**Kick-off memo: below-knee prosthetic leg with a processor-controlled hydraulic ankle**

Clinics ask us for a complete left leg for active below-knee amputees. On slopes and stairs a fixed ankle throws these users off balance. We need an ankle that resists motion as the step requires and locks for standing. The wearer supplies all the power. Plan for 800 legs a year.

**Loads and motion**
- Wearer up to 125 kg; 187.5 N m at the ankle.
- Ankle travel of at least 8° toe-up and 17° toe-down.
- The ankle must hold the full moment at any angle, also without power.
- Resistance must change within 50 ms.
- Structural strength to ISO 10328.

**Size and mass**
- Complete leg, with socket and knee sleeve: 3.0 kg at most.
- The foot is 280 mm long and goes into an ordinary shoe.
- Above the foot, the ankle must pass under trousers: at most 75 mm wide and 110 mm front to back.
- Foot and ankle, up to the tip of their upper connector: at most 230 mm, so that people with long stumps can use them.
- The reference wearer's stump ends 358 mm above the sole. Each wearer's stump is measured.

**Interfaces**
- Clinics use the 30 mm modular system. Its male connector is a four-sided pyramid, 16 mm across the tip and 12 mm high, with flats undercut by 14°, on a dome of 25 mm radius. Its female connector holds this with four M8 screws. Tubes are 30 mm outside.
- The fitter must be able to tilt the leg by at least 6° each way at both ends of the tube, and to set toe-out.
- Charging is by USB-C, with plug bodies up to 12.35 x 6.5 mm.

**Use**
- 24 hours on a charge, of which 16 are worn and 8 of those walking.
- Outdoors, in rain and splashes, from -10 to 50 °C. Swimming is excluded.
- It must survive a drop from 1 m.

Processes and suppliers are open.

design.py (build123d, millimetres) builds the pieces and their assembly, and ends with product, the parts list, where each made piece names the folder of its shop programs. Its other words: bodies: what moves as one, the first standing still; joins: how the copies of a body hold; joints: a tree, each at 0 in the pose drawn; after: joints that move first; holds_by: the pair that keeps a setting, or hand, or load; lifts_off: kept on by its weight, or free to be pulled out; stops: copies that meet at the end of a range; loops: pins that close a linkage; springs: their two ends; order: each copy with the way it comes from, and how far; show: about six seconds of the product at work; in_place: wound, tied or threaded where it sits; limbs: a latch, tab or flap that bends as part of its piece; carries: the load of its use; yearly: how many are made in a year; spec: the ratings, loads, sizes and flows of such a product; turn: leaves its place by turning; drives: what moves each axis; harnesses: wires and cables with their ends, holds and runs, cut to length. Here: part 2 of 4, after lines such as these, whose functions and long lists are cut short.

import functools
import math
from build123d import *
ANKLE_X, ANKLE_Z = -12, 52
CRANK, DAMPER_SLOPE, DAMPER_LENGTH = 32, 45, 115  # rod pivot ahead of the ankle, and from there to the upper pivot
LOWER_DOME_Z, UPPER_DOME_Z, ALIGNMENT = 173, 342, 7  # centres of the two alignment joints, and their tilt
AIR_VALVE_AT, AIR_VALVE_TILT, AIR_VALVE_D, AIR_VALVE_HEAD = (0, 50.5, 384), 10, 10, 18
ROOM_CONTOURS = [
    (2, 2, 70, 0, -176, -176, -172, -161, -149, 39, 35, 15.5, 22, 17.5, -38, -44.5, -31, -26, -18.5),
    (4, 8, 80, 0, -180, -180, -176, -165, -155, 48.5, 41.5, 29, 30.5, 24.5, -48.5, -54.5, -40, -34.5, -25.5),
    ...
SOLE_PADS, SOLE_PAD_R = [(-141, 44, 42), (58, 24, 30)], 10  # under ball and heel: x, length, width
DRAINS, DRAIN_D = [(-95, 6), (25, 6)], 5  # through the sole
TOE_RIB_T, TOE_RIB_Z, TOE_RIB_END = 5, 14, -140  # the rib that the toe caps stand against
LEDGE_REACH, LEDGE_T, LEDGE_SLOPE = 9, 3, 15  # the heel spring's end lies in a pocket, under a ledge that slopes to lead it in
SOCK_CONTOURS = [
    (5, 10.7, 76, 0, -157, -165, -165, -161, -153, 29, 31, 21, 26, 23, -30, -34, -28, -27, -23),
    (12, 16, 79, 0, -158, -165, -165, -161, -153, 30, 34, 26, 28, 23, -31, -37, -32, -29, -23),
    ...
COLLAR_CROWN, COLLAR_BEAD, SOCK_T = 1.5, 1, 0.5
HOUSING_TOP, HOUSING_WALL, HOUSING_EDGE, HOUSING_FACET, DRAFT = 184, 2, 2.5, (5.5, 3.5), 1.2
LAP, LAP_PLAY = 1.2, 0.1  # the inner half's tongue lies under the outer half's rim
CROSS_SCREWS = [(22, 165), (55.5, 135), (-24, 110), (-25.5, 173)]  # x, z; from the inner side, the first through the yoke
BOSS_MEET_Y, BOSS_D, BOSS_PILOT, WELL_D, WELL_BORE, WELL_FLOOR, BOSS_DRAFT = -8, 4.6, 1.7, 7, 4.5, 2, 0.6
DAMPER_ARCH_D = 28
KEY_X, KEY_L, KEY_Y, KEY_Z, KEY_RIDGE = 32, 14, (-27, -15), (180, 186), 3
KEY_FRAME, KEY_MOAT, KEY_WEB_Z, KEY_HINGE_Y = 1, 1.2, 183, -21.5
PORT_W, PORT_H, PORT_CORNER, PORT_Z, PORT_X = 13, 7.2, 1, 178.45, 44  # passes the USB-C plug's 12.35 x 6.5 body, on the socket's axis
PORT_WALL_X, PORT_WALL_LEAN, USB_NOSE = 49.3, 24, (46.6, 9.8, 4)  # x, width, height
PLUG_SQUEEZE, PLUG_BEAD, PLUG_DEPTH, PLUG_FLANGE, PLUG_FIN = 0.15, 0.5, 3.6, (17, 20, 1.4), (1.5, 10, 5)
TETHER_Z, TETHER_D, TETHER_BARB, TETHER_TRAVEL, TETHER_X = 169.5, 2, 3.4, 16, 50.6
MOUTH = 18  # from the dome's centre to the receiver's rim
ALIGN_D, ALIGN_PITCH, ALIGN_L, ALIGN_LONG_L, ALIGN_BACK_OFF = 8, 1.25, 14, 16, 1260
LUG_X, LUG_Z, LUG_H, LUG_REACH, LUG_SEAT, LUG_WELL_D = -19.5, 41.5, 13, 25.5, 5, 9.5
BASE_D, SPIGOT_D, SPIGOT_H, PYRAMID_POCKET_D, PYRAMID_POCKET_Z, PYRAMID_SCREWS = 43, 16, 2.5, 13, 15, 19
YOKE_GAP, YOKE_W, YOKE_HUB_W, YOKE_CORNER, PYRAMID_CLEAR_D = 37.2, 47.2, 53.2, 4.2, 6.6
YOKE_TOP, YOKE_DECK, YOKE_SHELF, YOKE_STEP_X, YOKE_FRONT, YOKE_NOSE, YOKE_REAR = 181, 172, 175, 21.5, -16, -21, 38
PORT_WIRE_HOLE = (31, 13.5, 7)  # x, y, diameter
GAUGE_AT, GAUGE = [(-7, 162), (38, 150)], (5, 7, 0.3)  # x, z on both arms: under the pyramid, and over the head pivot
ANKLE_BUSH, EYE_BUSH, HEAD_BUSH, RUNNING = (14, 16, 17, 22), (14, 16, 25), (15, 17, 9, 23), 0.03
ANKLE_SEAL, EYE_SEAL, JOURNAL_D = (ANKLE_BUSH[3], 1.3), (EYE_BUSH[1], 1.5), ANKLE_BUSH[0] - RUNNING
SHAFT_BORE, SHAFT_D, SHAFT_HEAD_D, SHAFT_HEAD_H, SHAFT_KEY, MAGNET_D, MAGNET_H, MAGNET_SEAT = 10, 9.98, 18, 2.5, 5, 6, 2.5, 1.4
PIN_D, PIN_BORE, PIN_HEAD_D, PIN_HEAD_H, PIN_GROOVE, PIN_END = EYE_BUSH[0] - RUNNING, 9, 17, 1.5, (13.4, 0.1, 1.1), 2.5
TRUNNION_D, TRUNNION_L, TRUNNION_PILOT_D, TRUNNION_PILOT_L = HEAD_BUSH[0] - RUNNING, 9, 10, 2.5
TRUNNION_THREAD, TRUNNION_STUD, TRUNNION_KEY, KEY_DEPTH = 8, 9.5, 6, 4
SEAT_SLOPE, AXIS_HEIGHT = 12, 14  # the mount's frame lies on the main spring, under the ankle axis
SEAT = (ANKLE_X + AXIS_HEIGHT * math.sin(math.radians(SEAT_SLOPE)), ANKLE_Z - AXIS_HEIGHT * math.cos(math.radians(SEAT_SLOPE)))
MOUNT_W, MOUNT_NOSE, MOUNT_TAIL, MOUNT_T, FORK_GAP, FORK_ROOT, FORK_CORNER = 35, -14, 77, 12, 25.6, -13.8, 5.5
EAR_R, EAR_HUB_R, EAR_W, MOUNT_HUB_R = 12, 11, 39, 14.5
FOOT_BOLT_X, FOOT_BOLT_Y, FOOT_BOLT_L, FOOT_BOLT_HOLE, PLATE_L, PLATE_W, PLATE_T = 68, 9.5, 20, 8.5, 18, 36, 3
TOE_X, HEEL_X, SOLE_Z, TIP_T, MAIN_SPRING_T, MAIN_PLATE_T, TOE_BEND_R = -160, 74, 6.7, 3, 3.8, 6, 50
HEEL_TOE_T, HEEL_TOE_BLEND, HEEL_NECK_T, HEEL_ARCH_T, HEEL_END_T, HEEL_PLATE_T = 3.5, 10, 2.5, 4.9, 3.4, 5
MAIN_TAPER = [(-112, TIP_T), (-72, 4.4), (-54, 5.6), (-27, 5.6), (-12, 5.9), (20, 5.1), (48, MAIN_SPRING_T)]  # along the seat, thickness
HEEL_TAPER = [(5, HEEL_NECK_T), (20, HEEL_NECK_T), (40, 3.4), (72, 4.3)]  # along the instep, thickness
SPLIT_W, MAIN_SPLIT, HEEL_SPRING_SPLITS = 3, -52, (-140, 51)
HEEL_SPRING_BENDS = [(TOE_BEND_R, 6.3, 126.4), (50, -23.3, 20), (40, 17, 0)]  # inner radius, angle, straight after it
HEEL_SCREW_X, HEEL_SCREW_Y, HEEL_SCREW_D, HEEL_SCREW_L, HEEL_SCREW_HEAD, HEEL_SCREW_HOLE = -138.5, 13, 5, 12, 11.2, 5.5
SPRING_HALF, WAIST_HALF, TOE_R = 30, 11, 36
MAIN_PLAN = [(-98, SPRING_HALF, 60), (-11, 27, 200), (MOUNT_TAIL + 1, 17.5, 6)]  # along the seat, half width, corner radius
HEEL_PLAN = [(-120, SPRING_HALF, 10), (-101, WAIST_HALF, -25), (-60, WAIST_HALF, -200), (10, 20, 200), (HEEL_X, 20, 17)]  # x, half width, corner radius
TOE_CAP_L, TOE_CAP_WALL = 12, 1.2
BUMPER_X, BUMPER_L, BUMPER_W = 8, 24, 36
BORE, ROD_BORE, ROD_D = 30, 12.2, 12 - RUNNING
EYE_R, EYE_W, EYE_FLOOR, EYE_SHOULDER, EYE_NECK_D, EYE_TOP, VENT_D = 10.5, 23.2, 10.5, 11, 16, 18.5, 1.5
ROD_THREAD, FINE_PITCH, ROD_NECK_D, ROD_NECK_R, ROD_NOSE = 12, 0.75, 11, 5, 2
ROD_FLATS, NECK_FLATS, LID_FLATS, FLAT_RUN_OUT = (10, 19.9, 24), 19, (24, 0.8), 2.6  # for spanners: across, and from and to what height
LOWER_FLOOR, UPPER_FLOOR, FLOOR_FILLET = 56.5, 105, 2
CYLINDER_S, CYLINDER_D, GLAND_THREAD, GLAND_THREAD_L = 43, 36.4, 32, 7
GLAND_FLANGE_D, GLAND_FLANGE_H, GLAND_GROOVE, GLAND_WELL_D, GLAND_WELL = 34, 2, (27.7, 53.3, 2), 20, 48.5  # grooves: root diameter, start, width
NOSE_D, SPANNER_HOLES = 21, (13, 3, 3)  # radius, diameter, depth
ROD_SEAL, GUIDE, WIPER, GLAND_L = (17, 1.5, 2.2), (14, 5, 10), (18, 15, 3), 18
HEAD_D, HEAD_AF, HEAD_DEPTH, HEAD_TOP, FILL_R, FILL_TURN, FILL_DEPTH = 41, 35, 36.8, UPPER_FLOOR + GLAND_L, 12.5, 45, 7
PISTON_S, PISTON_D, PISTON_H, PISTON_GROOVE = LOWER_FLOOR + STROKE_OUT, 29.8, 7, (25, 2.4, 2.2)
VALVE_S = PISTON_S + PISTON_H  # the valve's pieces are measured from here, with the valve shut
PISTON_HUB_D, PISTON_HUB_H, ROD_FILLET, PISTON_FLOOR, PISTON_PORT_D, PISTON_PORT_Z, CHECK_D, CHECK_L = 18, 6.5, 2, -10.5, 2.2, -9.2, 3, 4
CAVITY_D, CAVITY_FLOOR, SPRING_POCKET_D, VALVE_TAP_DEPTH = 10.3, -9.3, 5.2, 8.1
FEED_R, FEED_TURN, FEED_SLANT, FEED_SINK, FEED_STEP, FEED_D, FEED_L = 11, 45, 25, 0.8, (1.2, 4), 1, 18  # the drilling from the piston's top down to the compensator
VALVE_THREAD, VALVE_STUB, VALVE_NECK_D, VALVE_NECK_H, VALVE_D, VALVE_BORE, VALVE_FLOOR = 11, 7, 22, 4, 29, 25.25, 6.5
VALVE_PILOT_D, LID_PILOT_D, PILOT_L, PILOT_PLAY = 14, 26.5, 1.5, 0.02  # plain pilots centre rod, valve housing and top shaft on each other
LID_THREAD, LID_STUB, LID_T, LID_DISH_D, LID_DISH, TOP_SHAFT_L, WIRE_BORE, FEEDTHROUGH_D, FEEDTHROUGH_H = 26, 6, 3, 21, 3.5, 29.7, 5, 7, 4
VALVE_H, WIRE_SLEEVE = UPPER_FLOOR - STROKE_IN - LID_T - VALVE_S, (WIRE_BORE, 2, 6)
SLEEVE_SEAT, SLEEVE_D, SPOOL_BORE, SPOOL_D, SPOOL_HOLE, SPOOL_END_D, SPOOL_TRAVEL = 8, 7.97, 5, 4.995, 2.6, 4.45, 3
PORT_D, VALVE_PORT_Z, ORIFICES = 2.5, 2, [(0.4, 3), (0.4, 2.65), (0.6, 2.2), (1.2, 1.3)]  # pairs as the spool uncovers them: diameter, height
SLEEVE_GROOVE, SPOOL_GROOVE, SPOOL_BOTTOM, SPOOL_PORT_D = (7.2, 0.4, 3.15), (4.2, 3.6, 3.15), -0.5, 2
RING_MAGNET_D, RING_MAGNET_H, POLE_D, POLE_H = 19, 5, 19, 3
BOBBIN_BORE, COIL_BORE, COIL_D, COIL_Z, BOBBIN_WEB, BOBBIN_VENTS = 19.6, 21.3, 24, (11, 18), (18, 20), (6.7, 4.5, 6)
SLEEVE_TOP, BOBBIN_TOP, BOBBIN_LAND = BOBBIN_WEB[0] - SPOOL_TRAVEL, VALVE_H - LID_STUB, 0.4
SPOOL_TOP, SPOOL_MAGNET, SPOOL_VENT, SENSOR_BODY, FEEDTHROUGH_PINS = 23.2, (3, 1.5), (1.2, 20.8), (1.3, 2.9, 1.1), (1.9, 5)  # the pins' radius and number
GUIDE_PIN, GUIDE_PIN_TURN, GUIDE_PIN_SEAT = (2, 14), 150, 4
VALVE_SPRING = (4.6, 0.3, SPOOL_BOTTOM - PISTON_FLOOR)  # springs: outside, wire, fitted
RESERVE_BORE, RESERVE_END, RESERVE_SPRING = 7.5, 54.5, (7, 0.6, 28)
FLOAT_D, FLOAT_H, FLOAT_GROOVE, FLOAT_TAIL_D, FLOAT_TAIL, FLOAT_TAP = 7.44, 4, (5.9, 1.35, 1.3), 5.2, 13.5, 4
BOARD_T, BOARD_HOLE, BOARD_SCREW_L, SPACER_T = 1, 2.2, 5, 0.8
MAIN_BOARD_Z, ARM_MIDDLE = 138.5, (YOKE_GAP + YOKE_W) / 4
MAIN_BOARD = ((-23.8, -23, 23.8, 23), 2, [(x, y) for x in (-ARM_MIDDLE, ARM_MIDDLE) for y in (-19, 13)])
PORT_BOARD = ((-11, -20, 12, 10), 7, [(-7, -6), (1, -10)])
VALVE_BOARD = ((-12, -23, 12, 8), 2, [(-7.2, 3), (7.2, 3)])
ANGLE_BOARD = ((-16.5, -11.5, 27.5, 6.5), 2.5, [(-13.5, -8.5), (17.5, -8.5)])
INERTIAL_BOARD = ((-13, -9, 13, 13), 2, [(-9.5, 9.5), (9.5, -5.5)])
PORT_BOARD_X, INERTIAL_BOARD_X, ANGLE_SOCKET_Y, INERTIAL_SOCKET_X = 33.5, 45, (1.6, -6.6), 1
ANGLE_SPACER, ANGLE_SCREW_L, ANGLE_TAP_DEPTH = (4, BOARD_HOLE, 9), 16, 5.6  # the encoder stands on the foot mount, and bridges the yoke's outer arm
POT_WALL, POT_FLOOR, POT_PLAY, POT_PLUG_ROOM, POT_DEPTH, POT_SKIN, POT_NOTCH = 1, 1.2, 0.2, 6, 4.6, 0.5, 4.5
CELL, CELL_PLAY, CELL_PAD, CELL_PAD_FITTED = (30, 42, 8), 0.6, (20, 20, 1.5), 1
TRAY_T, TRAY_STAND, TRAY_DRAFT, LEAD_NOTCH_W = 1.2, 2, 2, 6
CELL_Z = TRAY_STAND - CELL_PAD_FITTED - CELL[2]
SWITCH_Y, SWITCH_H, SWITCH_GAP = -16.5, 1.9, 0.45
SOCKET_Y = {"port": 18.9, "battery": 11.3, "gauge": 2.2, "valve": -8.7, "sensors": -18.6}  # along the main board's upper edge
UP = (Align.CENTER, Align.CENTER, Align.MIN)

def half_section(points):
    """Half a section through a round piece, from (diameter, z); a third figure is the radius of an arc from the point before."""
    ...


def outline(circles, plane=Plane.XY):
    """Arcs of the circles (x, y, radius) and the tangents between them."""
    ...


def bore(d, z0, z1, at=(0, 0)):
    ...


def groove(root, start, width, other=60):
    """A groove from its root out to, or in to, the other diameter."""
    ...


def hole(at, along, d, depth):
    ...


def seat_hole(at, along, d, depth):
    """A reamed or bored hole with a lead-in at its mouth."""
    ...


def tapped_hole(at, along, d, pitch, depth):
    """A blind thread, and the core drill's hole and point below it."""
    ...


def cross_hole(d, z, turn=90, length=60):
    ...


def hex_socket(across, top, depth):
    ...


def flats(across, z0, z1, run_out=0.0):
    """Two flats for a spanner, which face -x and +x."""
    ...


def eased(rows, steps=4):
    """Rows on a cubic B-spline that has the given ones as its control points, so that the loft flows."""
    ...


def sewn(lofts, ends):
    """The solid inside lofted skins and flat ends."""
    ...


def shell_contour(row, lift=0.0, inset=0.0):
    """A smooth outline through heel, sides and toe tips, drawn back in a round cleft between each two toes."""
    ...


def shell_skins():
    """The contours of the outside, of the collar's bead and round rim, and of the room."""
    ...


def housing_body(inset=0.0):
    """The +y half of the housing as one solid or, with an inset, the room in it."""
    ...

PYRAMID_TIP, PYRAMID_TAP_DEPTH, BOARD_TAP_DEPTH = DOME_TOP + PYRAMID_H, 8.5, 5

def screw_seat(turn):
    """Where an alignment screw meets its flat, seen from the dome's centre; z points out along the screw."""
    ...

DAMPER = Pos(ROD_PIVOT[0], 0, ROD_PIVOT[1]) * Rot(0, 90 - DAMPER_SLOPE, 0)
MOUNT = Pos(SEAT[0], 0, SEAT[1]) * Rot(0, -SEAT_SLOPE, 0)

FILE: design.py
def make_ankle_journal():
    with BuildPart() as journal:
        Cylinder(JOURNAL_D / 2, YOKE_GAP)
        chamfer(journal.edges().filter_by(GeomType.CIRCLE), 0.3)
        bore(SHAFT_BORE, -YOKE_GAP / 2, YOKE_GAP / 2)
    return journal.part


def make_eye_pin():
    end = EAR_W + PIN_END
    with BuildPart() as pin:
        revolve(half_section([(0, -PIN_HEAD_H), (PIN_HEAD_D - 1, -PIN_HEAD_H), (PIN_HEAD_D, 0.5 - PIN_HEAD_H), (PIN_HEAD_D, 0), (PIN_D + 1, 0), (PIN_D, 0.5, 0.5),
                              (PIN_D, end - 0.5), (PIN_D - 1, end), (0, end)]))
        groove(PIN_GROOVE[0], EAR_W + PIN_GROOVE[1], PIN_GROOVE[2])
        bore(PIN_BORE, -PIN_HEAD_H, end)
    return pin.part


def make_trunnion_screw():
    # Its pilot takes the shear. Drawn up with 20 N m and thread lock, its shoulder stays shut on the cylinder's head up to 40 N m, twice what the journal brings.
    pilot, neck, tip = TRUNNION_PILOT_D - PILOT_PLAY, -TRUNNION_PILOT_L, -TRUNNION_STUD
    with BuildPart() as screw:
        revolve(half_section([(0, tip), (TRUNNION_THREAD - 1.2, tip), (TRUNNION_THREAD, tip + 0.6), (TRUNNION_THREAD, neck), (pilot - 0.4, neck), (pilot, neck + 0.2),
                              (pilot, 0), (TRUNNION_D - 0.6, 0), (TRUNNION_D, 0.5), (TRUNNION_D, TRUNNION_L - 0.3), (TRUNNION_D - 0.6, TRUNNION_L), (0, TRUNNION_L)]))
        groove(TRUNNION_THREAD - 1.3, neck - 1.5, 1.5)
        bore(TRUNNION_KEY, TRUNNION_L - KEY_DEPTH - 1, TRUNNION_L)
        hex_socket(TRUNNION_KEY + 0.05, TRUNNION_L, KEY_DEPTH)
    return screw.part


# ================================================================ foot
BOND_Z = SOLE_Z + HEEL_TOE_T
BEND_Z = BOND_Z + TIP_T + TOE_BEND_R  # with BALL_X, the centre of the bend that leads from the level toes into the seat's slope
BALL_X = SEAT[0] + ((BEND_Z - SEAT[1]) * math.cos(math.radians(SEAT_SLOPE)) - TOE_BEND_R) / math.sin(math.radians(SEAT_SLOPE))
# The springs are joined at their tips only, so each bends by itself. Heel strike pries at the screws, which are drawn up with 6 N m.
HEEL_SCREWS = [Pos(HEEL_SCREW_X, side * HEEL_SCREW_Y, SOLE_Z) * Rot(180, 0, 0) for side in (-1, 1)]


def spring_plan(rows, grow=0.0, tip=TOE_X):
    """A spring from above: round toes, tapered sides and rounded rear corners."""
    toe = tip + math.sqrt(TOE_R ** 2 - (TOE_R - SPRING_HALF) ** 2)
    with BuildSketch() as plan:
        with BuildLine():
            half = SPRING_HALF + grow
            RadiusArc((tip - grow, 0), (toe, half), TOE_R + grow)
            FilletPolyline((toe, half), *((x, y + grow) for x, y, _ in rows), (rows[-1][0], 0), radius=[abs(r) for _, _, r in rows])
            mirror(about=Plane.XZ)
        make_face()
    return plan.sketch


def toe_plan(grow=0.0):
    return spring_plan([(2 * HEEL_X, SPRING_HALF, 1)], grow)


def split_plan(end, mouth):
    return outline([(end, 0, SPLIT_W / 2), (mouth, 0, SPLIT_W / 2)])


def main_spring_side():
    along = [(MOUNT * Pos(u, 0, -t)).position for u, t in (*MAIN_TAPER, (MOUNT_TAIL + 5, MAIN_SPRING_T), (MOUNT_TAIL + 5, 0))]
    return outline([(TOE_X - 5, BOND_Z, 0), (BALL_X, BEND_Z, TOE_BEND_R + TIP_T), *((p.X, p.Z, 0) for p in along), (BALL_X, BEND_Z, -TOE_BEND_R),
                    (TOE_X - 5, BOND_Z + TIP_T, 0)], Plane.XZ)


def make_main_spring():
    # Tapered for an even 560 MPa at the rated moment, on ball or toes, and left thicker round the end of the split.
    # The ball gives 9 mm under the wearer's weight, and stores 8 J at toe-off.
    with BuildPart() as spring:
        extrude(main_spring_side(), SPRING_HALF + 1, both=True)
        extrude(toe_plan(), 2 * ANKLE_Z, both=True, mode=Mode.INTERSECT)
        extrude(MOUNT * spring_plan(MAIN_PLAN, tip=2 * TOE_X), ANKLE_Z, both=True, mode=Mode.INTERSECT)
        extrude(MOUNT * split_plan(MAIN_SPLIT, 2 * TOE_X), ANKLE_Z, both=True, mode=Mode.SUBTRACT)
        for side in (-1, 1):
            seat = Plane(MOUNT * Pos(FOOT_BOLT_X, side * FOOT_BOLT_Y, 0))
            hole(seat.origin, -seat.z_dir, FOOT_BOLT_HOLE, MAIN_PLATE_T)
            bore(HEEL_SCREW_HOLE, BOND_Z, BOND_Z + TIP_T, (HEEL_SCREW_X, side * HEEL_SCREW_Y))
    return spring.part


def heel_spring_line(depth):
    """The side view of the layer that lies so deep under the heel spring's top."""
    with BuildLine() as line:
        run = Line((TOE_X - 5, BOND_Z - depth), (BALL_X, BOND_Z - depth))
        for radius, angle, straight in HEEL_SPRING_BENDS:
            arc = JernArc(run @ 1, run % 1, radius + (depth if angle > 0 else HEEL_PLATE_T - depth), angle)
            run = Line(arc @ 1, arc @ 1 + (arc % 1) * (straight or HEEL_X))
    return line.wire()


HEEL_TOP = (heel_spring_line(0) @ 1).Y


def heel_spring_side():
    bends = heel_spring_line(0).edges().filter_by(GeomType.CIRCLE).sort_by(Axis.X)
    (ball, ball_r), (arch, arch_r), (heel, heel_r) = ((tuple(bend.arc_center)[:2], bend.radius) for bend in bends)
    along = [(Pos(*ball) * Rot(0, 0, HEEL_SPRING_BENDS[0][1]) * Pos(u, -ball_r - t)).position for u, t in HEEL_TAPER]
    return outline([(TOE_X - 5, SOLE_Z, 0), (BALL_X, SOLE_Z + HEEL_TOE_BLEND, HEEL_TOE_BLEND), *((p.X, p.Y, 0) for p in along), (*arch, HEEL_ARCH_T - arch_r),
                    (*heel, heel_r + HEEL_END_T), (HEEL_X + 5, HEEL_TOP - HEEL_END_T, 0), (HEEL_X + 5, HEEL_TOP, 0), (*heel, -heel_r), (*arch, arch_r),
                    (*ball, -ball_r), (TOE_X - 5, BOND_Z, 0)], Plane.XZ)


def make_heel_spring():
    # At heel strike it levers on the bumper. It is tapered and waisted for an even 500 MPa with 1500 N on its end, which gives 10 mm.
    # Its tip is left thick round the countersinks, and the neck behind it bends.
    with BuildPart() as spring:
        extrude(heel_spring_side(), SPRING_HALF + 1, both=True)
        extrude(spring_plan(HEEL_PLAN), ANKLE_Z, both=True, mode=Mode.INTERSECT)
        for end, mouth in zip(HEEL_SPRING_SPLITS, (TOE_X - 5, HEEL_X + 5)):
            extrude(split_plan(end, mouth), ANKLE_Z, both=True, mode=Mode.SUBTRACT)
        with Locations(*HEEL_SCREWS):
            CounterSinkHole(HEEL_SCREW_HOLE / 2, HEEL_SCREW_HEAD / 2, HEEL_TOE_T + 1, 90)
    return spring.part


def make_heel_bumper():
    # 85 Shore A
    with BuildPart() as bumper:
        with Locations((BUMPER_X, 0, heel_spring_side().bounding_box().max.Z - HEEL_ARCH_T + 1)):
            Box(BUMPER_L, BUMPER_W, ANKLE_Z, align=UP)
        for side in (heel_spring_side(), main_spring_side()):
            extrude(side, BUMPER_W, both=True, mode=Mode.SUBTRACT)
        split(bisect_by=Plane(MOUNT).offset(-1), keep=Keep.BOTTOM)
    return bumper.part


def make_backing_plate():
    with BuildPart() as plate:
        with BuildSketch():
            RectangleRounded(PLATE_L, PLATE_W, 6)
            with GridLocations(0, 2 * FOOT_BOLT_Y, 1, 2):
                Circle(FOOT_BOLT_HOLE / 2, mode=Mode.SUBTRACT)
        extrude(amount=PLATE_T)
    return plate.part


def toe_block(grow):
    """Both springs' inner tip, grown all round."""
    with BuildPart() as block:
        with Locations((TOE_X + TOE_CAP_L, SPLIT_W / 2 - grow, SOLE_Z - grow)):
            Box(2 * TOE_CAP_L, 2 * SPRING_HALF, HEEL_TOE_T + TIP_T + 2 * grow, align=(Align.MAX, Align.MIN, Align.MIN))
        extrude(toe_plan(grow), ANKLE_Z, both=True, mode=Mode.INTERSECT)
    return block.part


def make_toe_cap():
    with BuildPart() as cap:
        add(toe_block(TOE_CAP_WALL))
        add(toe_block(0), mode=Mode.SUBTRACT)
    return cap.part


def sole_pads():
    """The pads that the springs stand on."""
    z_toe, z_heel, heel, _, _, tip = SOCK_CONTOURS[0][:6]
    with BuildPart() as pads:
        with BuildSketch():
            for x, length, width in SOLE_PADS:
                with Locations((x, 0)):
                    RectangleRounded(length, width, SOLE_PAD_R)
        extrude(amount=ANKLE_Z)
        split(bisect_by=Plane((tip, 0, z_toe), z_dir=(z_toe - z_heel, 0, heel - tip)), keep=Keep.BOTTOM)
    return pads.part


def spring_seats(play, rib_t):
    """The rib before the toe caps and the pocket round the heel spring's end, so far off them."""
    edge, under = HEEL_X - LEDGE_REACH + play - SOCK_T, HEEL_TOP - HEEL_END_T - play
    with BuildPart() as heel:
        with Locations((edge, 0, 0)):
            Box(HEEL_X, 2 * HEEL_X, ANKLE_Z, align=(Align.MIN, Align.CENTER, Align.MIN))
        split(bisect_by=Plane(Pos(edge, 0, HEEL_TOP + LEDGE_T + 2 * SOCK_T - play) * Rot(0, -LEDGE_SLOPE, 0)), keep=Keep.BOTTOM)
        extrude(Pos(play, 0, under) * spring_plan(HEEL_PLAN, play), HEEL_END_T + 2 * play, dir=(0, 0, 1), mode=Mode.SUBTRACT)
    with BuildPart() as rib:
        extrude(toe_plan(TOE_CAP_WALL + play + rib_t) - toe_plan(TOE_CAP_WALL + play), TOE_RIB_Z + SOCK_T - play, dir=(0, 0, 1))
        split(bisect_by=Plane.YZ.offset(TOE_RIB_END + SOCK_T - play), keep=Keep.BOTTOM)
    return [heel.part, rib.part]


def shell_last():
    """The room in the shell, as a solid."""
    room = shell_skins()[-1]
    with BuildPart() as last:
        add(sewn([room], [Face(room[0]), Face(room[-1])]))
        for feature in (sole_pads(), *spring_seats(0, TOE_RIB_T)):  # moulded to the springs' own size, they are stretched tight by the sock
            add(feature, mode=Mode.SUBTRACT)
    return last.part


def make_foot_shell():
    outside, bead, rim, _ = shell_skins()
    with BuildPart() as shell:
        add(sewn([outside, bead, rim], [Face(outside[0]), *shell_last().faces().sort_by(Axis.Z)[:-1]]))
        for at in DRAINS:
            bore(DRAIN_D, 0, ROOM_CONTOURS[0][0], at)
    return shell.part


# ================================================================ damper; its threads are drawn up on flats, and locked and sealed with anaerobic resin
FEED = Rot(0, 0, FEED_TURN) * Pos(FEED_R, 0, VALVE_S) * Rot(0, FEED_SLANT, 0)  # z points out of the piston's top
GUIDE_PIN_AT = tuple(Vector(BOBBIN_VENTS[0], 0).rotate(Axis.Z, GUIDE_PIN_TURN))[:2]


def eye_profile():
    return outline([(0, 0, EYE_R), (EYE_NECK_D / 2 + 0.3, EYE_TOP, 0), (-EYE_NECK_D / 2 - 0.3, EYE_TOP, 0)], Plane.XZ)


def make_rod_eye():
    with BuildPart() as eye:
        extrude(eye_profile(), EYE_W / 2, both=True)
        groove(EYE_NECK_D, EYE_SHOULDER, EYE_TOP)
        bore(ROD_NECK_D + 0.3, EYE_FLOOR, EYE_TOP)
        bore(ROD_THREAD, EYE_FLOOR + 1.2, EYE_TOP)
        for side in (-1, 1):
            seat_hole((0, side * EYE_W / 2, 0), (0, -side, 0), EYE_BUSH[1], EYE_W / 2)
    return eye.part


def make_piston_rod():
    # Each chamber reaches the compensator through a check valve that is open at rest, so that the oil can grow and shrink. Load shuts the loaded
    # chamber's valve, and the other chamber is fed through its own. The upper chamber's, which holds the lock, shuts tight. The lower chamber's
    # has a bleed, through which the oil that a step has drawn, and what it grows by as it warms, goes back to the compensator.
    hub, floor, thread = PISTON_S - PISTON_HUB_H, VALVE_S + PISTON_FLOOR, EYE_FLOOR + ROD_NOSE
    with BuildPart() as rod:
        revolve(half_section([(RESERVE_BORE, EYE_FLOOR + 1), (RESERVE_BORE + 0.6, EYE_FLOOR), (ROD_NECK_D, EYE_FLOOR), (ROD_NECK_D, thread), (ROD_THREAD, thread + 0.5),
                              (ROD_THREAD, EYE_TOP - 0.8), (ROD_NECK_D, EYE_TOP + 1.4, ROD_NECK_R), (ROD_D, EYE_TOP + 4.4, ROD_NECK_R),
                              (ROD_D, hub - ROD_FILLET), (ROD_D + 2 * ROD_FILLET, hub, ROD_FILLET), (PISTON_HUB_D, hub), (PISTON_HUB_D, PISTON_S - 0.8),
                              (PISTON_HUB_D + 1.6, PISTON_S, 0.8), (PISTON_D - 0.8, PISTON_S), (PISTON_D, PISTON_S + 0.4), (PISTON_D, VALVE_S - 0.4),
                              (PISTON_D - 0.8, VALVE_S), (VENT_D, VALVE_S), (VENT_D, RESERVE_END), (RESERVE_BORE, RESERVE_END)]))
        groove(PISTON_GROOVE[0], PISTON_S + PISTON_GROOVE[1], PISTON_GROOVE[2])
        bore(VALVE_PILOT_D, VALVE_S - PILOT_L - 0.3, VALVE_S)
        bore(VALVE_THREAD, VALVE_S - VALVE_TAP_DEPTH, VALVE_S)
        bore(CAVITY_D, VALVE_S + CAVITY_FLOOR, VALVE_S)
        bore(SPRING_POCKET_D, floor, VALVE_S)
        feed = Plane(FEED)
        for mouth, depth in ((Plane.XY.offset(floor), CHECK_L), (feed, FEED_SINK + CHECK_L)):
            hole(mouth.origin + mouth.z_dir, -mouth.z_dir, CHECK_D, depth + 0.5)
            hole(mouth.origin, -mouth.z_dir, CHECK_D - 0.1, depth)  # the oil presses the check valve onto this bore's floor
        hole(feed.origin, -feed.z_dir, FEED_STEP[0], FEED_SINK + CHECK_L + FEED_STEP[1])
        hole(feed.origin, -feed.z_dir, FEED_D, FEED_L)
        flats(*ROD_FLATS, FLAT_RUN_OUT)
        for turn in (0, 90):
            cross_hole(PISTON_PORT_D, VALVE_S + PISTON_PORT_Z, turn)
    return rod.part


def make_valve_housing():
    # Its cup is the return path of the voice coil's field.
    pilot = VALVE_PILOT_D - PILOT_PLAY
    with BuildPart() as housing:
        revolve(half_section([(SLEEVE_SEAT, 0.3 - VALVE_STUB), (SLEEVE_SEAT + 0.6, -VALVE_STUB), (VALVE_THREAD - 1.2, -VALVE_STUB), (VALVE_THREAD, 0.6 - VALVE_STUB),
                              (VALVE_THREAD, -PILOT_L), (pilot - 0.6, -PILOT_L), (pilot, 0.3 - PILOT_L), (pilot, 0), (VALVE_NECK_D, 0), (VALVE_NECK_D, VALVE_NECK_H),
                              (VALVE_D - 2, VALVE_NECK_H), (VALVE_D, VALVE_NECK_H + 1), (VALVE_D, VALVE_H), (VALVE_BORE, VALVE_H), (VALVE_BORE, VALVE_FLOOR + 1),
                              (VALVE_BORE - 2, VALVE_FLOOR, 1), (SLEEVE_SEAT, VALVE_FLOOR)]))
        groove(VALVE_THREAD - 1, -PILOT_L - 1.3, 1.3)
        flats(NECK_FLATS, 0, VALVE_NECK_H)
        bore(LID_PILOT_D, VALVE_H - PILOT_L - 0.2, VALVE_H)
        bore(LID_THREAD, VALVE_H - LID_STUB, VALVE_H)
        groove(LID_THREAD + 0.2, VALVE_H - LID_STUB - 1.5, 1.5, 0)
        for turn in (0, 90):
            cross_hole(PORT_D, VALVE_PORT_Z, turn)
    return housing.part


def make_top_shaft():
    top, pilot, roof = LID_T + TOP_SHAFT_L, LID_PILOT_D - PILOT_PLAY, LID_DISH - LID_STUB
    with BuildPart() as shaft:
        revolve(half_section([(WIRE_BORE, -LID_STUB), (LID_THREAD - 0.8, -LID_STUB), (LID_THREAD, 0.4 - LID_STUB), (LID_THREAD, -PILOT_L), (pilot, 0.3 - PILOT_L),
                              (pilot, 0), (VALVE_D, 0), (VALVE_D, LID_T - 1.7), (VALVE_D - 3.4, LID_T), (ROD_D, LID_T), (ROD_D, top - 1.2), (ROD_D - 1, top),
                              (WIRE_BORE, top)]))
        groove(LID_THREAD - 1, -PILOT_L - 0.9, 0.9)
        groove(ROD_D - 0.6, LID_T, 1.3)
        bore(LID_DISH_D, -LID_STUB, roof)
        bore(FEEDTHROUGH_D, roof, roof + FEEDTHROUGH_H)
        bore(GUIDE_PIN[0], roof, roof + GUIDE_PIN_SEAT, GUIDE_PIN_AT)
        flats(*LID_FLATS, LID_T)
    return shaft.part


def make_valve_sleeve():
    with BuildPart() as sleeve:
        revolve(half_section([(SPOOL_BORE, -VALVE_STUB - 1), (SLEEVE_SEAT + 1.6, -VALVE_STUB - 1), (SLEEVE_SEAT + 1.6, -VALVE_STUB), (SLEEVE_D, -VALVE_STUB),
                              (SLEEVE_D, SLEEVE_TOP - 0.3), (SLEEVE_D - 0.6, SLEEVE_TOP), (SPOOL_BORE, SLEEVE_TOP)]))
        groove(*SLEEVE_GROOVE)
        for k, (d, z) in enumerate(ORIFICES):
            cross_hole(d, z, 45 * k)
    return sleeve.part

def make_spool():
    # Of bronze, which the voice coil's magnet does not pull. Matched to its sleeve within 0.005: shut, the ankle creeps by under 0.2 degrees a second
    # at the rated moment. The small magnet in its top faces the spool sensor, and is poled so that the large one repels it, toward shut.
    web, top = BOBBIN_WEB[0], SPOOL_TOP
    with BuildPart() as spool:
        revolve(half_section([(SPOOL_HOLE, SPOOL_BOTTOM), (SPOOL_D - 0.3, SPOOL_BOTTOM), (SPOOL_D, SPOOL_BOTTOM + 0.15), (SPOOL_D, web), (SPOOL_END_D, web),
                              (SPOOL_END_D, top - 0.2), (SPOOL_END_D - 0.4, top), (SPOOL_HOLE, top)]))
        groove(*SPOOL_GROOVE)
        bore(SPOOL_MAGNET[0] + 0.1, top - SPOOL_MAGNET[1], top)
        cross_hole(SPOOL_PORT_D, SPOOL_GROOVE[1] + SPOOL_GROOVE[2] / 2, 0)
        cross_hole(*SPOOL_VENT, 0)
    return spool.part


def make_pole_ring():
    with BuildPart() as ring:
        Cylinder(POLE_D / 2, POLE_H, align=UP)
        chamfer(ring.edges().filter_by(GeomType.CIRCLE), 0.3)
        bore(SLEEVE_SEAT, 0, POLE_H)
    return ring.part


def make_bobbin():
    # An open wheel that meets its stops on narrow lands, so that the oil drags it by only 3.5 N s/m.
    # The lid's guide pin stands in one of its vents: bobbin, tails and feedthrough turn as one while the lid is screwed in.
    (web, web_top), former, (radius, vent, count) = BOBBIN_WEB, COIL_BORE - 0.1, BOBBIN_VENTS
    with BuildPart() as bobbin:
        revolve(half_section([(BOBBIN_BORE, COIL_Z[0]), (former, COIL_Z[0]), (former, COIL_Z[1]), (COIL_D, COIL_Z[1]), (COIL_D, BOBBIN_TOP),
                              (COIL_D - 2 * BOBBIN_LAND, BOBBIN_TOP), (former, web_top), (0, web_top), (0, web), (BOBBIN_BORE, web)]))
        bore(SPOOL_END_D + 0.05, web, web_top)
        with PolarLocations(radius, count, 30):
            Cylinder(vent / 2, web_top, align=UP, mode=Mode.SUBTRACT)
    return bobbin.part


def rod_passage(floor, way):
    """Bores the seats of rod seal, guide bush and wiper, which follow each other up (1) or down (-1) from the floor."""
    bore(ROD_BORE, floor, floor + way * GLAND_L)
    for d, start, length in (ROD_SEAL, GUIDE, WIPER):
        bore(d, floor + way * start, floor + way * (start + length))


FILL_AT = (FILL_R * math.cos(math.radians(FILL_TURN)), FILL_R * math.sin(math.radians(FILL_TURN)))


def make_cylinder():
    # Barrel and head are one piece. The wall has 105 MPa at 201 bar.
    relief = CYLINDER_S + GLAND_THREAD_L
    with BuildPart() as cylinder:
        revolve(half_section([(GLAND_THREAD, CYLINDER_S), (CYLINDER_D - 1.4, CYLINDER_S), (CYLINDER_D, CYLINDER_S + 0.7), (CYLINDER_D, UPPER_FLOOR - 2),
                              (HEAD_D, UPPER_FLOOR + 1), (HEAD_D, HEAD_TOP - 0.5), (HEAD_D - 1, HEAD_TOP), (0, HEAD_TOP), (0, UPPER_FLOOR),
                              (BORE - 2 * FLOOR_FILLET, UPPER_FLOOR), (BORE, UPPER_FLOOR - FLOOR_FILLET, FLOOR_FILLET), (BORE, relief + 2.9),
                              (GLAND_THREAD - 1, relief + 1.5), (GLAND_THREAD, relief + 1.5)]))
        groove(GLAND_THREAD + 0.2, relief, 1.5, 0)
        rod_passage(UPPER_FLOOR, 1)
        with BuildSketch(Plane.XY.offset(UPPER_FLOOR - 2)):
            Circle(HEAD_D)
            Rectangle(HEAD_DEPTH, HEAD_AF, mode=Mode.SUBTRACT)
        extrude(amount=HEAD_D, mode=Mode.SUBTRACT)
        for side in (-1, 1):
            seat_hole((0, side * HEAD_AF / 2, DAMPER_LENGTH), (0, -side, 0), TRUNNION_PILOT_D, TRUNNION_PILOT_L + 0.3)
        cross_hole(TRUNNION_THREAD, DAMPER_LENGTH)
        for y, z in VALVE_BOARD[2]:
            tapped_hole((-HEAD_DEPTH / 2, y, DAMPER_LENGTH + z), (1, 0, 0), 2, 0.4, BOARD_TAP_DEPTH)
        bore(2.5, UPPER_FLOOR - 1, HEAD_TOP, FILL_AT)
        bore(3, HEAD_TOP - FILL_DEPTH, HEAD_TOP, FILL_AT)
    return cylinder.part


def make_gland():
    # Its O-ring lies on the oil's side of the thread.
    nose, flange, thread, spigot = GLAND_WELL - GLAND_L, CYLINDER_S - GLAND_FLANGE_H, CYLINDER_S + GLAND_THREAD_L, BORE - 0.04
    with BuildPart() as gland:
        revolve(half_section([(0, nose), (NOSE_D - 1.4, nose), (NOSE_D, nose + 0.7), (NOSE_D, flange), (GLAND_FLANGE_D - 3, flange), (GLAND_FLANGE_D, flange + 1.5),
                              (GLAND_FLANGE_D, CYLINDER_S), (GLAND_THREAD, CYLINDER_S), (GLAND_THREAD, thread), (spigot, thread + 1), (spigot, LOWER_FLOOR - 0.4),
                              (spigot - 0.8, LOWER_FLOOR), (GLAND_WELL_D, LOWER_FLOOR), (GLAND_WELL_D, GLAND_WELL), (0, GLAND_WELL)]))
        groove(GLAND_THREAD - 1.3, CYLINDER_S, 1.5)
        groove(*GLAND_GROOVE)
        rod_passage(GLAND_WELL, -1)
        radius, d, depth = SPANNER_HOLES
        for at in ((0, side * radius, flange) for side in (-1, 1)):
            revolve(Pos(at) * half_section([(0, 0), (d, 0), (d, depth), (0, depth + 0.3 * d)]), Axis(at, (0, 0, 1)), mode=Mode.SUBTRACT)
    return gland.part


def make_compensator_piston():
    # While the damper is filled, a gauge rod screwed into its tail holds it at the drawn depth, through the rod's open end.
    with BuildPart() as piston:
        Cylinder(FLOAT_D / 2, FLOAT_H, align=UP)
        chamfer(piston.edges().filter_by(GeomType.CIRCLE), 0.5)
        with Locations((0, 0, -FLOAT_TAIL)):
            Cylinder(FLOAT_TAIL_D / 2, FLOAT_TAIL, align=UP)
        groove(*FLOAT_GROOVE)
        tapped_hole((0, 0, -FLOAT_TAIL), (0, 0, 1), 3, 0.5, FLOAT_TAP)
    return piston.part


def ring(outside, inside, height):
    with BuildPart() as part:
        Cylinder(outside / 2, height, align=UP)
        if inside:
            bore(inside, 0, height)
    return part.part


def make_valve_spring():
    # It holds the valve shut with 0.4 N, over five times the moving weight, and pushes with 0.73 N when it is wide open.
    return ring(VALVE_SPRING[0], VALVE_SPRING[0] - 2 * VALVE_SPRING[1], VALVE_SPRING[2])


def make_compensator_spring():
    return ring(RESERVE_SPRING[0], RESERVE_SPRING[0] - 2 * RESERVE_SPRING[1], RESERVE_SPRING[2])


# ================================================================ housing; both halves are built on the +y side
def pin(x, z, y0, y1, d, draft):
    """A drafted round along y that is d across at y0."""
    return Solid.make_cone(d / 2, d / 2 + abs(y1 - y0) * math.tan(math.radians(draft)), abs(y1 - y0), Plane((x, y0, z), z_dir=(0, y1 - y0, 0)))


def port_section(grow=0.0):
    with BuildSketch(Plane.YZ.offset(PORT_X)) as section:
        with Locations((0, PORT_Z)):
            RectangleRounded(PORT_W + 2 * grow, PORT_H + 2 * grow, PORT_CORNER + grow)
    return section.sketch


def housing_openings():
    """Round the pyramid, round the damper's nose, and for the charging plug and the port plug's tether."""
    with BuildPart() as openings:
        with Locations((0, 0, YOKE_TOP - 1)):
            Cylinder(BASE_D / 2 + 0.2, 10, align=UP)
        with Locations(DAMPER):
            Cylinder(DAMPER_ARCH_D / 2, GLAND_WELL, align=UP)
        extrude(port_section(), 20)
        with Locations(Plane.YZ.offset(PORT_X) * Pos(0, TETHER_Z)):
            Cylinder(TETHER_D / 2 + 0.1, 20, align=UP)
    return openings.solids()


def housing_lap(inset, reach):
    """The wall's inner half along the seam, so far to one side of it. The lap is bedded in non-setting sealant"""
    seam = lambda by: section(housing_body(by), Plane.XZ, mode=Mode.PRIVATE)
    strip = (seam(inset) & housing_body().faces().sort_by(Axis.Y)[0]) - seam(HOUSING_WALL + (reach > 0))
    with BuildPart() as lap:
        extrude(strip, reach, dir=(0, 1, 0))
        add(housing_openings(), mode=Mode.SUBTRACT)
    return lap.solids()


def clipped(bosses):
    """Bosses end in the middle of the wall."""
    beyond = Solid.make_box(200, 40, 200, Plane((-100, 1, 50))) - housing_body(HOUSING_WALL / 2)
    return [boss - beyond for boss in bosses]


def inner_half_features():
    """The tongue and the wells for the cross screws, and what the outer mould half forms in these."""
    floor = BOSS_MEET_Y + WELL_FLOOR
    wells = clipped([pin(x, z, BOSS_MEET_Y, 35, WELL_D, BOSS_DRAFT) for x, z in CROSS_SCREWS])
    bores = [pin(x, z, floor, 36, WELL_BORE, BOSS_DRAFT) + pin(x, z, BOSS_MEET_Y, floor + 1, 2.4, BOSS_DRAFT) for x, z in CROSS_SCREWS]
    return [*wells, *housing_lap((HOUSING_WALL + LAP_PLAY) / 2, -LAP)], bores


def key_notch():
    rim = KEY_FRAME + KEY_MOAT
    with BuildPart() as notch:
        with BuildSketch(Plane((KEY_X, -KEY_Y[1] - rim, KEY_Z[0] + 5), x_dir=(1, 0, 0), z_dir=(0, 1, 0))):
            Rectangle(KEY_L + 2 * rim, 10)
        extrude(amount=20, taper=-DRAFT)
    return notch.part


def outer_half_features():
    """The bosses that the cross screws bite into, the notch for the power key, and the rebate for the tongue."""
    bosses = clipped([pin(x, z, -BOSS_MEET_Y, 35, BOSS_D, BOSS_DRAFT) for x, z in CROSS_SCREWS])
    cored = [boss - pin(x, z, -BOSS_MEET_Y, 9 - BOSS_MEET_Y, BOSS_PILOT + 0.1, -BOSS_DRAFT) for boss, (x, z) in zip(bosses, CROSS_SCREWS)]
    return cored, [key_notch()], housing_lap((HOUSING_WALL - LAP_PLAY) / 2, LAP + 2 * LAP_PLAY)


def housing_half(bosses, recesses, rebate=()):
    with BuildPart() as half:
        add(housing_body())
        add(housing_body(HOUSING_WALL), mode=Mode.SUBTRACT)
        add([*housing_openings(), *rebate], mode=Mode.SUBTRACT)
        add(bosses)
        add(recesses, mode=Mode.SUBTRACT)
    return half.part


def make_inner_housing():
    return housing_half(*inner_half_features())


def make_outer_housing():
    with BuildPart() as half:
        add(housing_half(*outer_half_features()))
        mirror(about=Plane.XZ, mode=Mode.REPLACE)
    return half.part


def make_power_key():
    # Its frame lies flush in the housing's notch and is bonded all round. A moat underneath leaves the pad on a thin web, which seals it and springs it back.
    (y0, y1), (z0, z1), hinge = KEY_Y, KEY_Z, KEY_HINGE_Y + KEY_MOAT / 2
    switch_top = YOKE_SHELF + SPACER_T + BOARD_T + SWITCH_H
    with BuildPart() as key:
        with Locations((KEY_X, (y0 + y1) / 2, z0)):
            Box(KEY_L, y1 - y0, z1 - z0, align=UP)
        fillet(key.edges().group_by(Axis.Z)[-1] + key.edges().filter_by(Axis.Z).group_by(Axis.Y)[0], 1.5)
        with Locations(*(Pos(KEY_X, y, z1) * Rot(0, 90, 0) for y in (y0 + 3.2, y1 - 3.2))):
            Cylinder(KEY_RIDGE / 2, KEY_L - 3.4)
        add((key_notch() & housing_body()).mirror(Plane.XZ))
        with BuildSketch(Plane((KEY_X, (hinge + y1) / 2, KEY_WEB_Z))):
            RectangleRounded(KEY_L + 2 * KEY_MOAT, y1 - hinge + 2 * KEY_MOAT, KEY_MOAT + 0.5)
            RectangleRounded(KEY_L, y1 - hinge, 0.5, mode=Mode.SUBTRACT)
        extrude(amount=z0 - z1, mode=Mode.SUBTRACT)
        with Locations((KEY_X, SWITCH_Y, switch_top + SWITCH_GAP)):
            Cylinder(1.3, z0 - switch_top, align=UP)
    return key.part


PORT_WALL = Plane(Pos(PORT_WALL_X, 0, PORT_Z) * Rot(0, 90 - PORT_WALL_LEAN, 0) * Rot(0, 0, 90))


def make_port_plug():
    # Its flange stops on the wall and its bead catches behind it. Drawn out by its fin, it swings down on its barbed tether, clear of the cable.
    (width, height, thick), barb = PLUG_FLANGE, TETHER_X - TETHER_TRAVEL
    with BuildPart() as flange:
        with BuildSketch(PORT_WALL):
            with Locations((0, PORT_H / 2 + 1.7 - height / 2)):
                RectangleRounded(width, height, 3)
        extrude(amount=thick, both=True)
        add([housing_body(), housing_body().mirror(Plane.XZ)], mode=Mode.SUBTRACT)
    with BuildPart() as plug:
        extrude(port_section(PLUG_BEAD), 10)
        split(bisect_by=PORT_WALL.offset(-HOUSING_WALL - 0.6), keep=Keep.BOTTOM)
        extrude(port_section(PLUG_SQUEEZE), 10)
        split(bisect_by=PORT_WALL.offset(thick / 2), keep=Keep.BOTTOM)
        split(bisect_by=PORT_WALL.offset(-PLUG_DEPTH), keep=Keep.TOP)
        with Locations((USB_NOSE[0], 0, PORT_Z)):
            Box(PORT_H, *USB_NOSE[1:], align=(Align.MAX, Align.CENTER, Align.CENTER), mode=Mode.SUBTRACT)
        add(flange.part)
        with Locations(PORT_WALL * Pos(PORT_W / 2, -PORT_H / 2, thick / 2)):
            Box(*PLUG_FIN, align=UP)
        tether = half_section([(0, barb - 3), (TETHER_D - 0.8, barb - 3), (TETHER_BARB, barb), (TETHER_D, barb), (TETHER_D, TETHER_X + 3), (0, TETHER_X + 3)])
        revolve(Plane.YZ * Pos(0, TETHER_Z) * tether, Axis((0, 0, TETHER_Z), (1, 0, 0)))
    return plug.part


def battery_tub():
    with BuildPart() as tub:
        with BuildSketch(Plane.XY.offset(CELL_Z - TRAY_T)):
            RectangleRounded(CELL[0] + CELL_PLAY + 2 * TRAY_T, CELL[1] + CELL_PLAY + 2 * TRAY_T, TRAY_T + 0.5)
        extrude(amount=TRAY_T - CELL_Z, taper=-TRAY_DRAFT)
        fillet(tub.edges().group_by(Axis.Z)[0], TRAY_T + 0.3)
    return tub.part


def make_battery_tray():
    # The flange lies on the yoke's front edges at z = 0. The main board, on its four stands, is the lid of the cell's tub.
    (x0, y0, x1, y1), corner, holes = MAIN_BOARD
    with BuildPart() as tray:
        with BuildSketch():
            RectangleRounded(x1 - x0, y1 - y0, corner)
        extrude(amount=TRAY_T)
        add(battery_tub())
        with BuildSketch(Plane.XY.offset(CELL_Z)):
            RectangleRounded(CELL[0] + CELL_PLAY, CELL[1] + CELL_PLAY, 0.5)
        extrude(amount=TRAY_STAND - CELL_Z, taper=-TRAY_DRAFT, mode=Mode.SUBTRACT)
        with BuildSketch(Plane((-SOCKET_Y["battery"], y1, CELL_Z))):
            RectangleRounded(LEAD_NOTCH_W, LEAD_NOTCH_W, 0.5)
        extrude(amount=TRAY_STAND - CELL_Z, taper=-TRAY_DRAFT, mode=Mode.SUBTRACT)
        with Locations(*holes):
            Cylinder(2.4, TRAY_STAND, align=UP)
            Cylinder(BOARD_HOLE / 2 + 0.1, TRAY_STAND, align=UP, mode=Mode.SUBTRACT)
    return tray.part


# ================================================================ boards
def bare_board(corners, radius, holes):
    x0, y0, x1, y1 = corners
    with BuildPart() as board:
        with BuildSketch():
            with Locations(((x0 + x1) / 2, (y0 + y1) / 2)):
                RectangleRounded(x1 - x0, y1 - y0, radius)
            with Locations(*holes):
                Circle(BOARD_HOLE / 2, mode=Mode.SUBTRACT)
        extrude(amount=BOARD_T)
    return board.part


def make_main_board():
    return bare_board(*MAIN_BOARD)


def make_port_board():
    return bare_board(*PORT_BOARD)


def make_valve_board():
    return bare_board(*VALVE_BOARD)


def make_angle_board():
    return bare_board(*ANGLE_BOARD)


def make_inertial_board():
    return bare_board(*INERTIAL_BOARD)


# The two sensor boards in the open foot lie in cups, which are filled over parts and plugs with re-enterable polyurethane gel.
# Pots: board, room for its plugs (x0, y0, x1, y1), and the notches where its wires leave.
ANGLE_POT = (ANGLE_BOARD, (0, 0, POT_PLUG_ROOM, 0), [(ANGLE_BOARD[0][2] + POT_PLUG_ROOM + POT_WALL, y) for y in ANGLE_SOCKET_Y])
INERTIAL_POT = (INERTIAL_BOARD, (0, -POT_PLUG_ROOM, 0, 0), [(INERTIAL_SOCKET_X, INERTIAL_BOARD[0][1] - POT_PLUG_ROOM - POT_WALL)])


def pot_plan(pot, grow, z):
    (corners, radius, _), room, _ = pot
    x0, y0, x1, y1 = (a + b for a, b in zip(corners, room))
    with BuildSketch(Plane(((x0 + x1) / 2, (y0 + y1) / 2, z))) as plan:
        RectangleRounded(x1 - x0 + 2 * grow, y1 - y0 + 2 * grow, radius + grow)
    return plan.sketch


def potting_cup(pot):
    with BuildPart() as cup:
        extrude(pot_plan(pot, POT_PLAY + POT_WALL, -POT_FLOOR), POT_FLOOR + POT_DEPTH, taper=-DRAFT)
        extrude(pot_plan(pot, POT_PLAY, 0), POT_DEPTH, taper=-DRAFT, mode=Mode.SUBTRACT)
        for at in pot[0][2]:
            bore(BOARD_HOLE + 0.2, -POT_FLOOR, 0, at)
        with Locations(*((*at, BOARD_T + 0.4) for at in pot[2])):
            Box(POT_NOTCH, POT_NOTCH, POT_DEPTH, align=UP, mode=Mode.SUBTRACT)
    return cup.part


def make_encoder_cup():
    with BuildPart() as cup:
        add(potting_cup(ANGLE_POT))
        bore(MAGNET_D + 2, -POT_FLOOR, 0)  # the magnet turns in this hole, which the bedded board shuts
    return cup.part


def make_inertial_cup():
    return potting_cup(INERTIAL_POT)


def make_potting(pot):
    with BuildPart() as potting:
        extrude(pot_plan(pot, POT_PLAY, 0), POT_DEPTH, taper=-DRAFT)
        split(bisect_by=Plane.XY.offset(POT_DEPTH - POT_SKIN))
    return potting.part


# ================================================================ bought parts
def shank(d, length):
    tip = min(0.12 * d, 0.6)
    return [(0, -length), (d - 2 * tip, -length), (d, tip - length), (d, 0)]


def make_cap_screw(d, length, head, key):
    with BuildPart() as screw:
        revolve(half_section([*shank(d, length), (head, 0), (head, 0.9 * d), (head - 0.16 * d, d), (0, d)]))
        hex_socket(key, d, 0.55 * d)
    return screw.part


def make_button_screw(d, length, head, height, key):
    with BuildPart() as screw:
        revolve(half_section([*shank(d, length), (head, 0), (head, 0.15 * height), (1.2 * key, height, -0.55 * head), (0, height)]))
        hex_socket(key, height, 0.6 * height)
    return screw.part


def make_heel_screw():
    with BuildPart() as screw:
        revolve(half_section([*shank(HEEL_SCREW_D, HEEL_SCREW_L)[:-1], (HEEL_SCREW_D, (HEEL_SCREW_D - HEEL_SCREW_HEAD) / 2), (HEEL_SCREW_HEAD, 0), (0, 0)]))
        hex_socket(3, 0, 2.3)
    return screw.part


def make_nut(d, across, height):
    with BuildPart() as nut:
        with BuildSketch():
            RegularPolygon(across / 2, 6, major_radius=False, rotation=30)
            Circle(d / 2, mode=Mode.SUBTRACT)
        extrude(amount=height)
    return nut.part


def make_circlip():
    inner, lug, back, gap = PIN_GROOVE[0] / 2, 3.5, 2.1, 2.4  # DIN 471 14 x 1
    with BuildPart() as clip:
        with BuildSketch():
            with Locations((0, 0.2 * back)):
                Circle(inner + 0.8 * back)
            Rectangle(gap + 2 * lug, inner + lug, align=(Align.CENTER, Align.MAX))
            Circle(inner + lug, mode=Mode.INTERSECT)
            Circle(inner, mode=Mode.SUBTRACT)
            Rectangle(gap, inner + lug, align=(Align.CENTER, Align.MAX), mode=Mode.SUBTRACT)
            with Locations(*((side * (gap + lug) / 2, -inner - lug / 3) for side in (-1, 1))):
                Circle(0.85, mode=Mode.SUBTRACT)
        extrude(amount=1)
    return clip.part


def make_set_screw(d, length):
    with BuildPart() as screw:
        revolve(half_section([*shank(d, length), (0, 0)]))
        hex_socket(d / 2, 0, 0.39 * length)
    return screw.part


def make_foot_bolt():
    with BuildPart() as bolt:
        revolve(half_section([*shank(8, FOOT_BOLT_L), (0, 0)]))
        with BuildSketch():
            RegularPolygon(13 / 2, 6, major_radius=False)
        extrude(amount=5.3)
    return bolt.part


def make_housing_screw():
    with BuildPart() as screw:
        revolve(half_section([(0, -9.5), (0.4, -9.5), (2.2, -7.7), (2.2, 0), (4.2, 0), (4.2, 1), (2.8, 1.8), (0, 1.8)]))
        with Locations(Pos(0, 0, 0.9), Pos(0, 0, 0.9) * Rot(0, 0, 90)):
            Box(2.2, 0.5, 1, align=UP, mode=Mode.SUBTRACT)
    return screw.part


def make_bush(inside, outside, length, flange):
    with BuildPart() as bush:
        revolve(half_section([(inside, 1 - length), (outside - 0.4, 1 - length), (outside, 1.6 - length), (outside, 0), (flange, 0), (flange, 1),
                              (inside + 1.8, 1), (inside, 0.1, -0.9)]))
    return bush.part


def make_cable_bush():
    d = PORT_WIRE_HOLE[2] - 0.1
    with BuildPart() as bush:
        revolve(half_section([(d - 0.9, -3.5), (d, -3.5), (d, 0), (d + 1.7, 0), (d + 1.7, 0.5), (d, 0.5), (d - 0.9, 0)]))
    return bush.part


def make_o_ring(inside, cord):
    with BuildPart() as seal:
        Torus((inside + cord) / 2, cord / 2)
    return seal.part


def make_sliding_seal(face, back, width, lip):
    """A ring between the diameters of its sliding face and its back, with its edge at the height lip, pressed into what it slides on."""
    way = math.copysign(1, back - face)
    with BuildPart() as seal:
        revolve(half_section([(back, 0), (back, width), (face + 0.6 * way, width), (face - 0.7 * way, lip), (face + 0.2 * way, 0)]))
    return seal.part


def make_check_valve():
    with BuildPart() as valve:
        revolve(half_section([(0.5, 0), (CHECK_D - 0.3, 0), (CHECK_D - 0.2, 0.5), (CHECK_D + 0.02, 0.8), (CHECK_D + 0.02, CHECK_L), (0.5, CHECK_L)]))
    return valve.part


def make_bleed_valve():
    # A ring round its mouth tells it from the tight valve.
    with BuildPart() as valve:
        add(make_check_valve())
        groove(1.5, CHECK_L - 0.2, 0.2, 2)
    return valve.part


def make_strain_gauge():
    with BuildPart() as gauge:
        Box(*GAUGE, align=UP)
    return gauge.part


def make_feedthrough():
    with BuildPart() as feedthrough:
        Cylinder(FEEDTHROUGH_D / 2 - 0.03, FEEDTHROUGH_H, align=UP)
        with Locations((0, 0, -1.5)), PolarLocations(*FEEDTHROUGH_PINS):
            Cylinder(0.3, FEEDTHROUGH_H + 3, align=UP)
    return feedthrough.part


def make_spool_sensor():
    # Its three legs are soldered to three pins of the feedthrough; the other two carry the coil's tails.
    radius, count = FEEDTHROUGH_PINS
    with BuildPart() as sensor:
        Box(*SENSOR_BODY, align=UP)
        with Locations(*(Rot(0, 0, k * 360 / count) * Pos(0, 0, SENSOR_BODY[2] / 2) for k in (0, 2, 3))):
            Box(radius - 0.3, 0.4, 0.15, align=(Align.MIN, Align.CENTER, Align.CENTER))
    return sensor.part


def make_sock():
    rows, skins = eased(SOCK_CONTOURS), []
    rows[-1] = [(a + b) / 2 for a, b in zip(*rows[-2:])]
    outside = [shell_contour(row, 0, 0.1) for row in rows]
    inside = [shell_contour(row, 0 if k else SOCK_T, 0.1 + SOCK_T) for k, row in enumerate(rows)]
    for contours, play in ((outside, SOCK_T), (inside, 0)):  # the shell tucks it round the springs' ends
        filled = sewn([contours], [Face(contours[0]), Face(contours[-1])]) - spring_seats(play, 4 * TOE_RIB_T)
        skins += filled.faces().sort_by(Axis.Z)[:-1]
    with BuildPart() as sock:
        add(sewn([[outside[-1], inside[-1]]], skins))
    return sock.part


def make_air_valve():
    with BuildPart() as valve:
        revolve(half_section([(2, -4), (AIR_VALVE_D, -4), (AIR_VALVE_D, 0), (AIR_VALVE_HEAD, 0), (AIR_VALVE_HEAD, 3), (AIR_VALVE_HEAD - 4, 5), (2, 5)]))
    return valve.part


def make_battery():
    with BuildPart() as cell:
        Box(*CELL, align=UP)
        fillet(cell.edges().filter_by(Axis.Y), 0.3 * CELL[2])
    return cell.part


def make_battery_pad():
    with BuildPart() as pad:
        Box(*CELL_PAD, align=UP)
    return pad.part


# ================================================================ places
FLIP = Rot(180, 0, 0)
SIDES = [Rot(90, 0, 0), Rot(-90, 0, 0)]  # z points to the outer side (-y), and to the inner side
ANKLE = Pos(ANKLE_X, 0, ANKLE_Z)
LOWER_DOME, UPPER_DOME = Pos(0, 0, LOWER_DOME_Z), Pos(0, 0, UPPER_DOME_Z) * FLIP
CLAMP = UPPER_DOME * Pos(0, 0, MOUTH)
PINCH = CLAMP * Pos(LUG_X, LUG_SEAT, LUG_Z) * SIDES[1]
ALIGN_SEATS = [dome * screw_seat(turn) for dome in (LOWER_DOME, UPPER_DOME) for turn in (270, 0, 90, 180)]
VALVE = DAMPER * Pos(0, 0, VALVE_S)
TOP = DAMPER * Pos(0, 0, DAMPER_LENGTH)
FILL = DAMPER * Pos(*FILL_AT, HEAD_TOP)
FLOAT = DAMPER * Pos(0, 0, EYE_FLOOR + RESERVE_SPRING[2])
ROD_PASSAGES = [DAMPER * Pos(0, 0, GLAND_WELL) * FLIP, DAMPER * Pos(0, 0, UPPER_FLOOR)]  # z points out of the oil
SHAFT, SHAFT_END = (ANKLE * side * Pos(0, 0, YOKE_W / 2) for side in SIDES)
EYE_PIN = DAMPER * SIDES[1] * Pos(0, 0, -EAR_W / 2)
LID_Z, SHAFT_MOUTH = VALVE_H - LID_STUB + LID_DISH, VALVE_H + LID_T + TOP_SHAFT_L
GAUGES = [Pos(x, 0, z) * side * Pos(0, 0, YOKE_W / 2) for x, z in GAUGE_AT for side in SIDES]
TRAY = Plane((YOKE_FRONT, 0, MAIN_BOARD_Z), x_dir=(0, -1, 0), z_dir=(-1, 0, 0)).location
MAIN_AT = TRAY * Pos(0, 0, TRAY_STAND)
PORT_AT = Pos(PORT_BOARD_X, 0, YOKE_SHELF + SPACER_T)
VALVE_AT = TOP * Plane((-HEAD_DEPTH / 2 - SPACER_T, 0, 0), x_dir=(0, -1, 0), z_dir=(-1, 0, 0)).location
ANGLE_AT = MOUNT * Pos(0, 0, AXIS_HEIGHT) * SIDES[0] * Pos(0, 0, MOUNT_W / 2 + ANGLE_SPACER[2] + POT_FLOOR)
INERTIAL_AT = MOUNT * Pos(INERTIAL_BOARD_X, 0, MOUNT_T + POT_FLOOR)
BOARD_HOLES = [place * Pos(x, y, 0) for place, board in ((PORT_AT, PORT_BOARD), (VALVE_AT, VALVE_BOARD), (INERTIAL_AT, INERTIAL_BOARD),
                                                         (MAIN_AT, MAIN_BOARD)) for x, y in board[2]]
ANGLE_HOLES = [ANGLE_AT * Pos(x, y, 0) for x, y in ANGLE_BOARD[2]]

if __name__ == "__main__":
    align_screw, trunnion, toe_cap = make_set_screw(ALIGN_D, ALIGN_L), make_trunnion_screw(), make_toe_cap()
    ankle_bush, head_bush, guide_bush = make_bush(*ANKLE_BUSH), make_bush(*HEAD_BUSH), ring(GUIDE[0], ROD_D + RUNNING, GUIDE[2])
    ankle_seal, eye_seal = make_o_ring(*ANKLE_SEAL), make_o_ring(*EYE_SEAL)
    angle_spacer, angle_screw = ring(*ANGLE_SPACER), make_cap_screw(2, ANGLE_SCREW_L, 3.8, 1.5)
    rod_seal, wiper = make_sliding_seal(ROD_D, ROD_SEAL[0], ROD_SEAL[2] - 0.2, 0.5), make_sliding_seal(ROD_D, WIPER[0], WIPER[2], 2.5)
    heel_nut, gauge, anchor_screw = make_nut(HEEL_SCREW_D, 8, 4.7), make_strain_gauge(), make_cap_screw(6, 14, 10, 5)
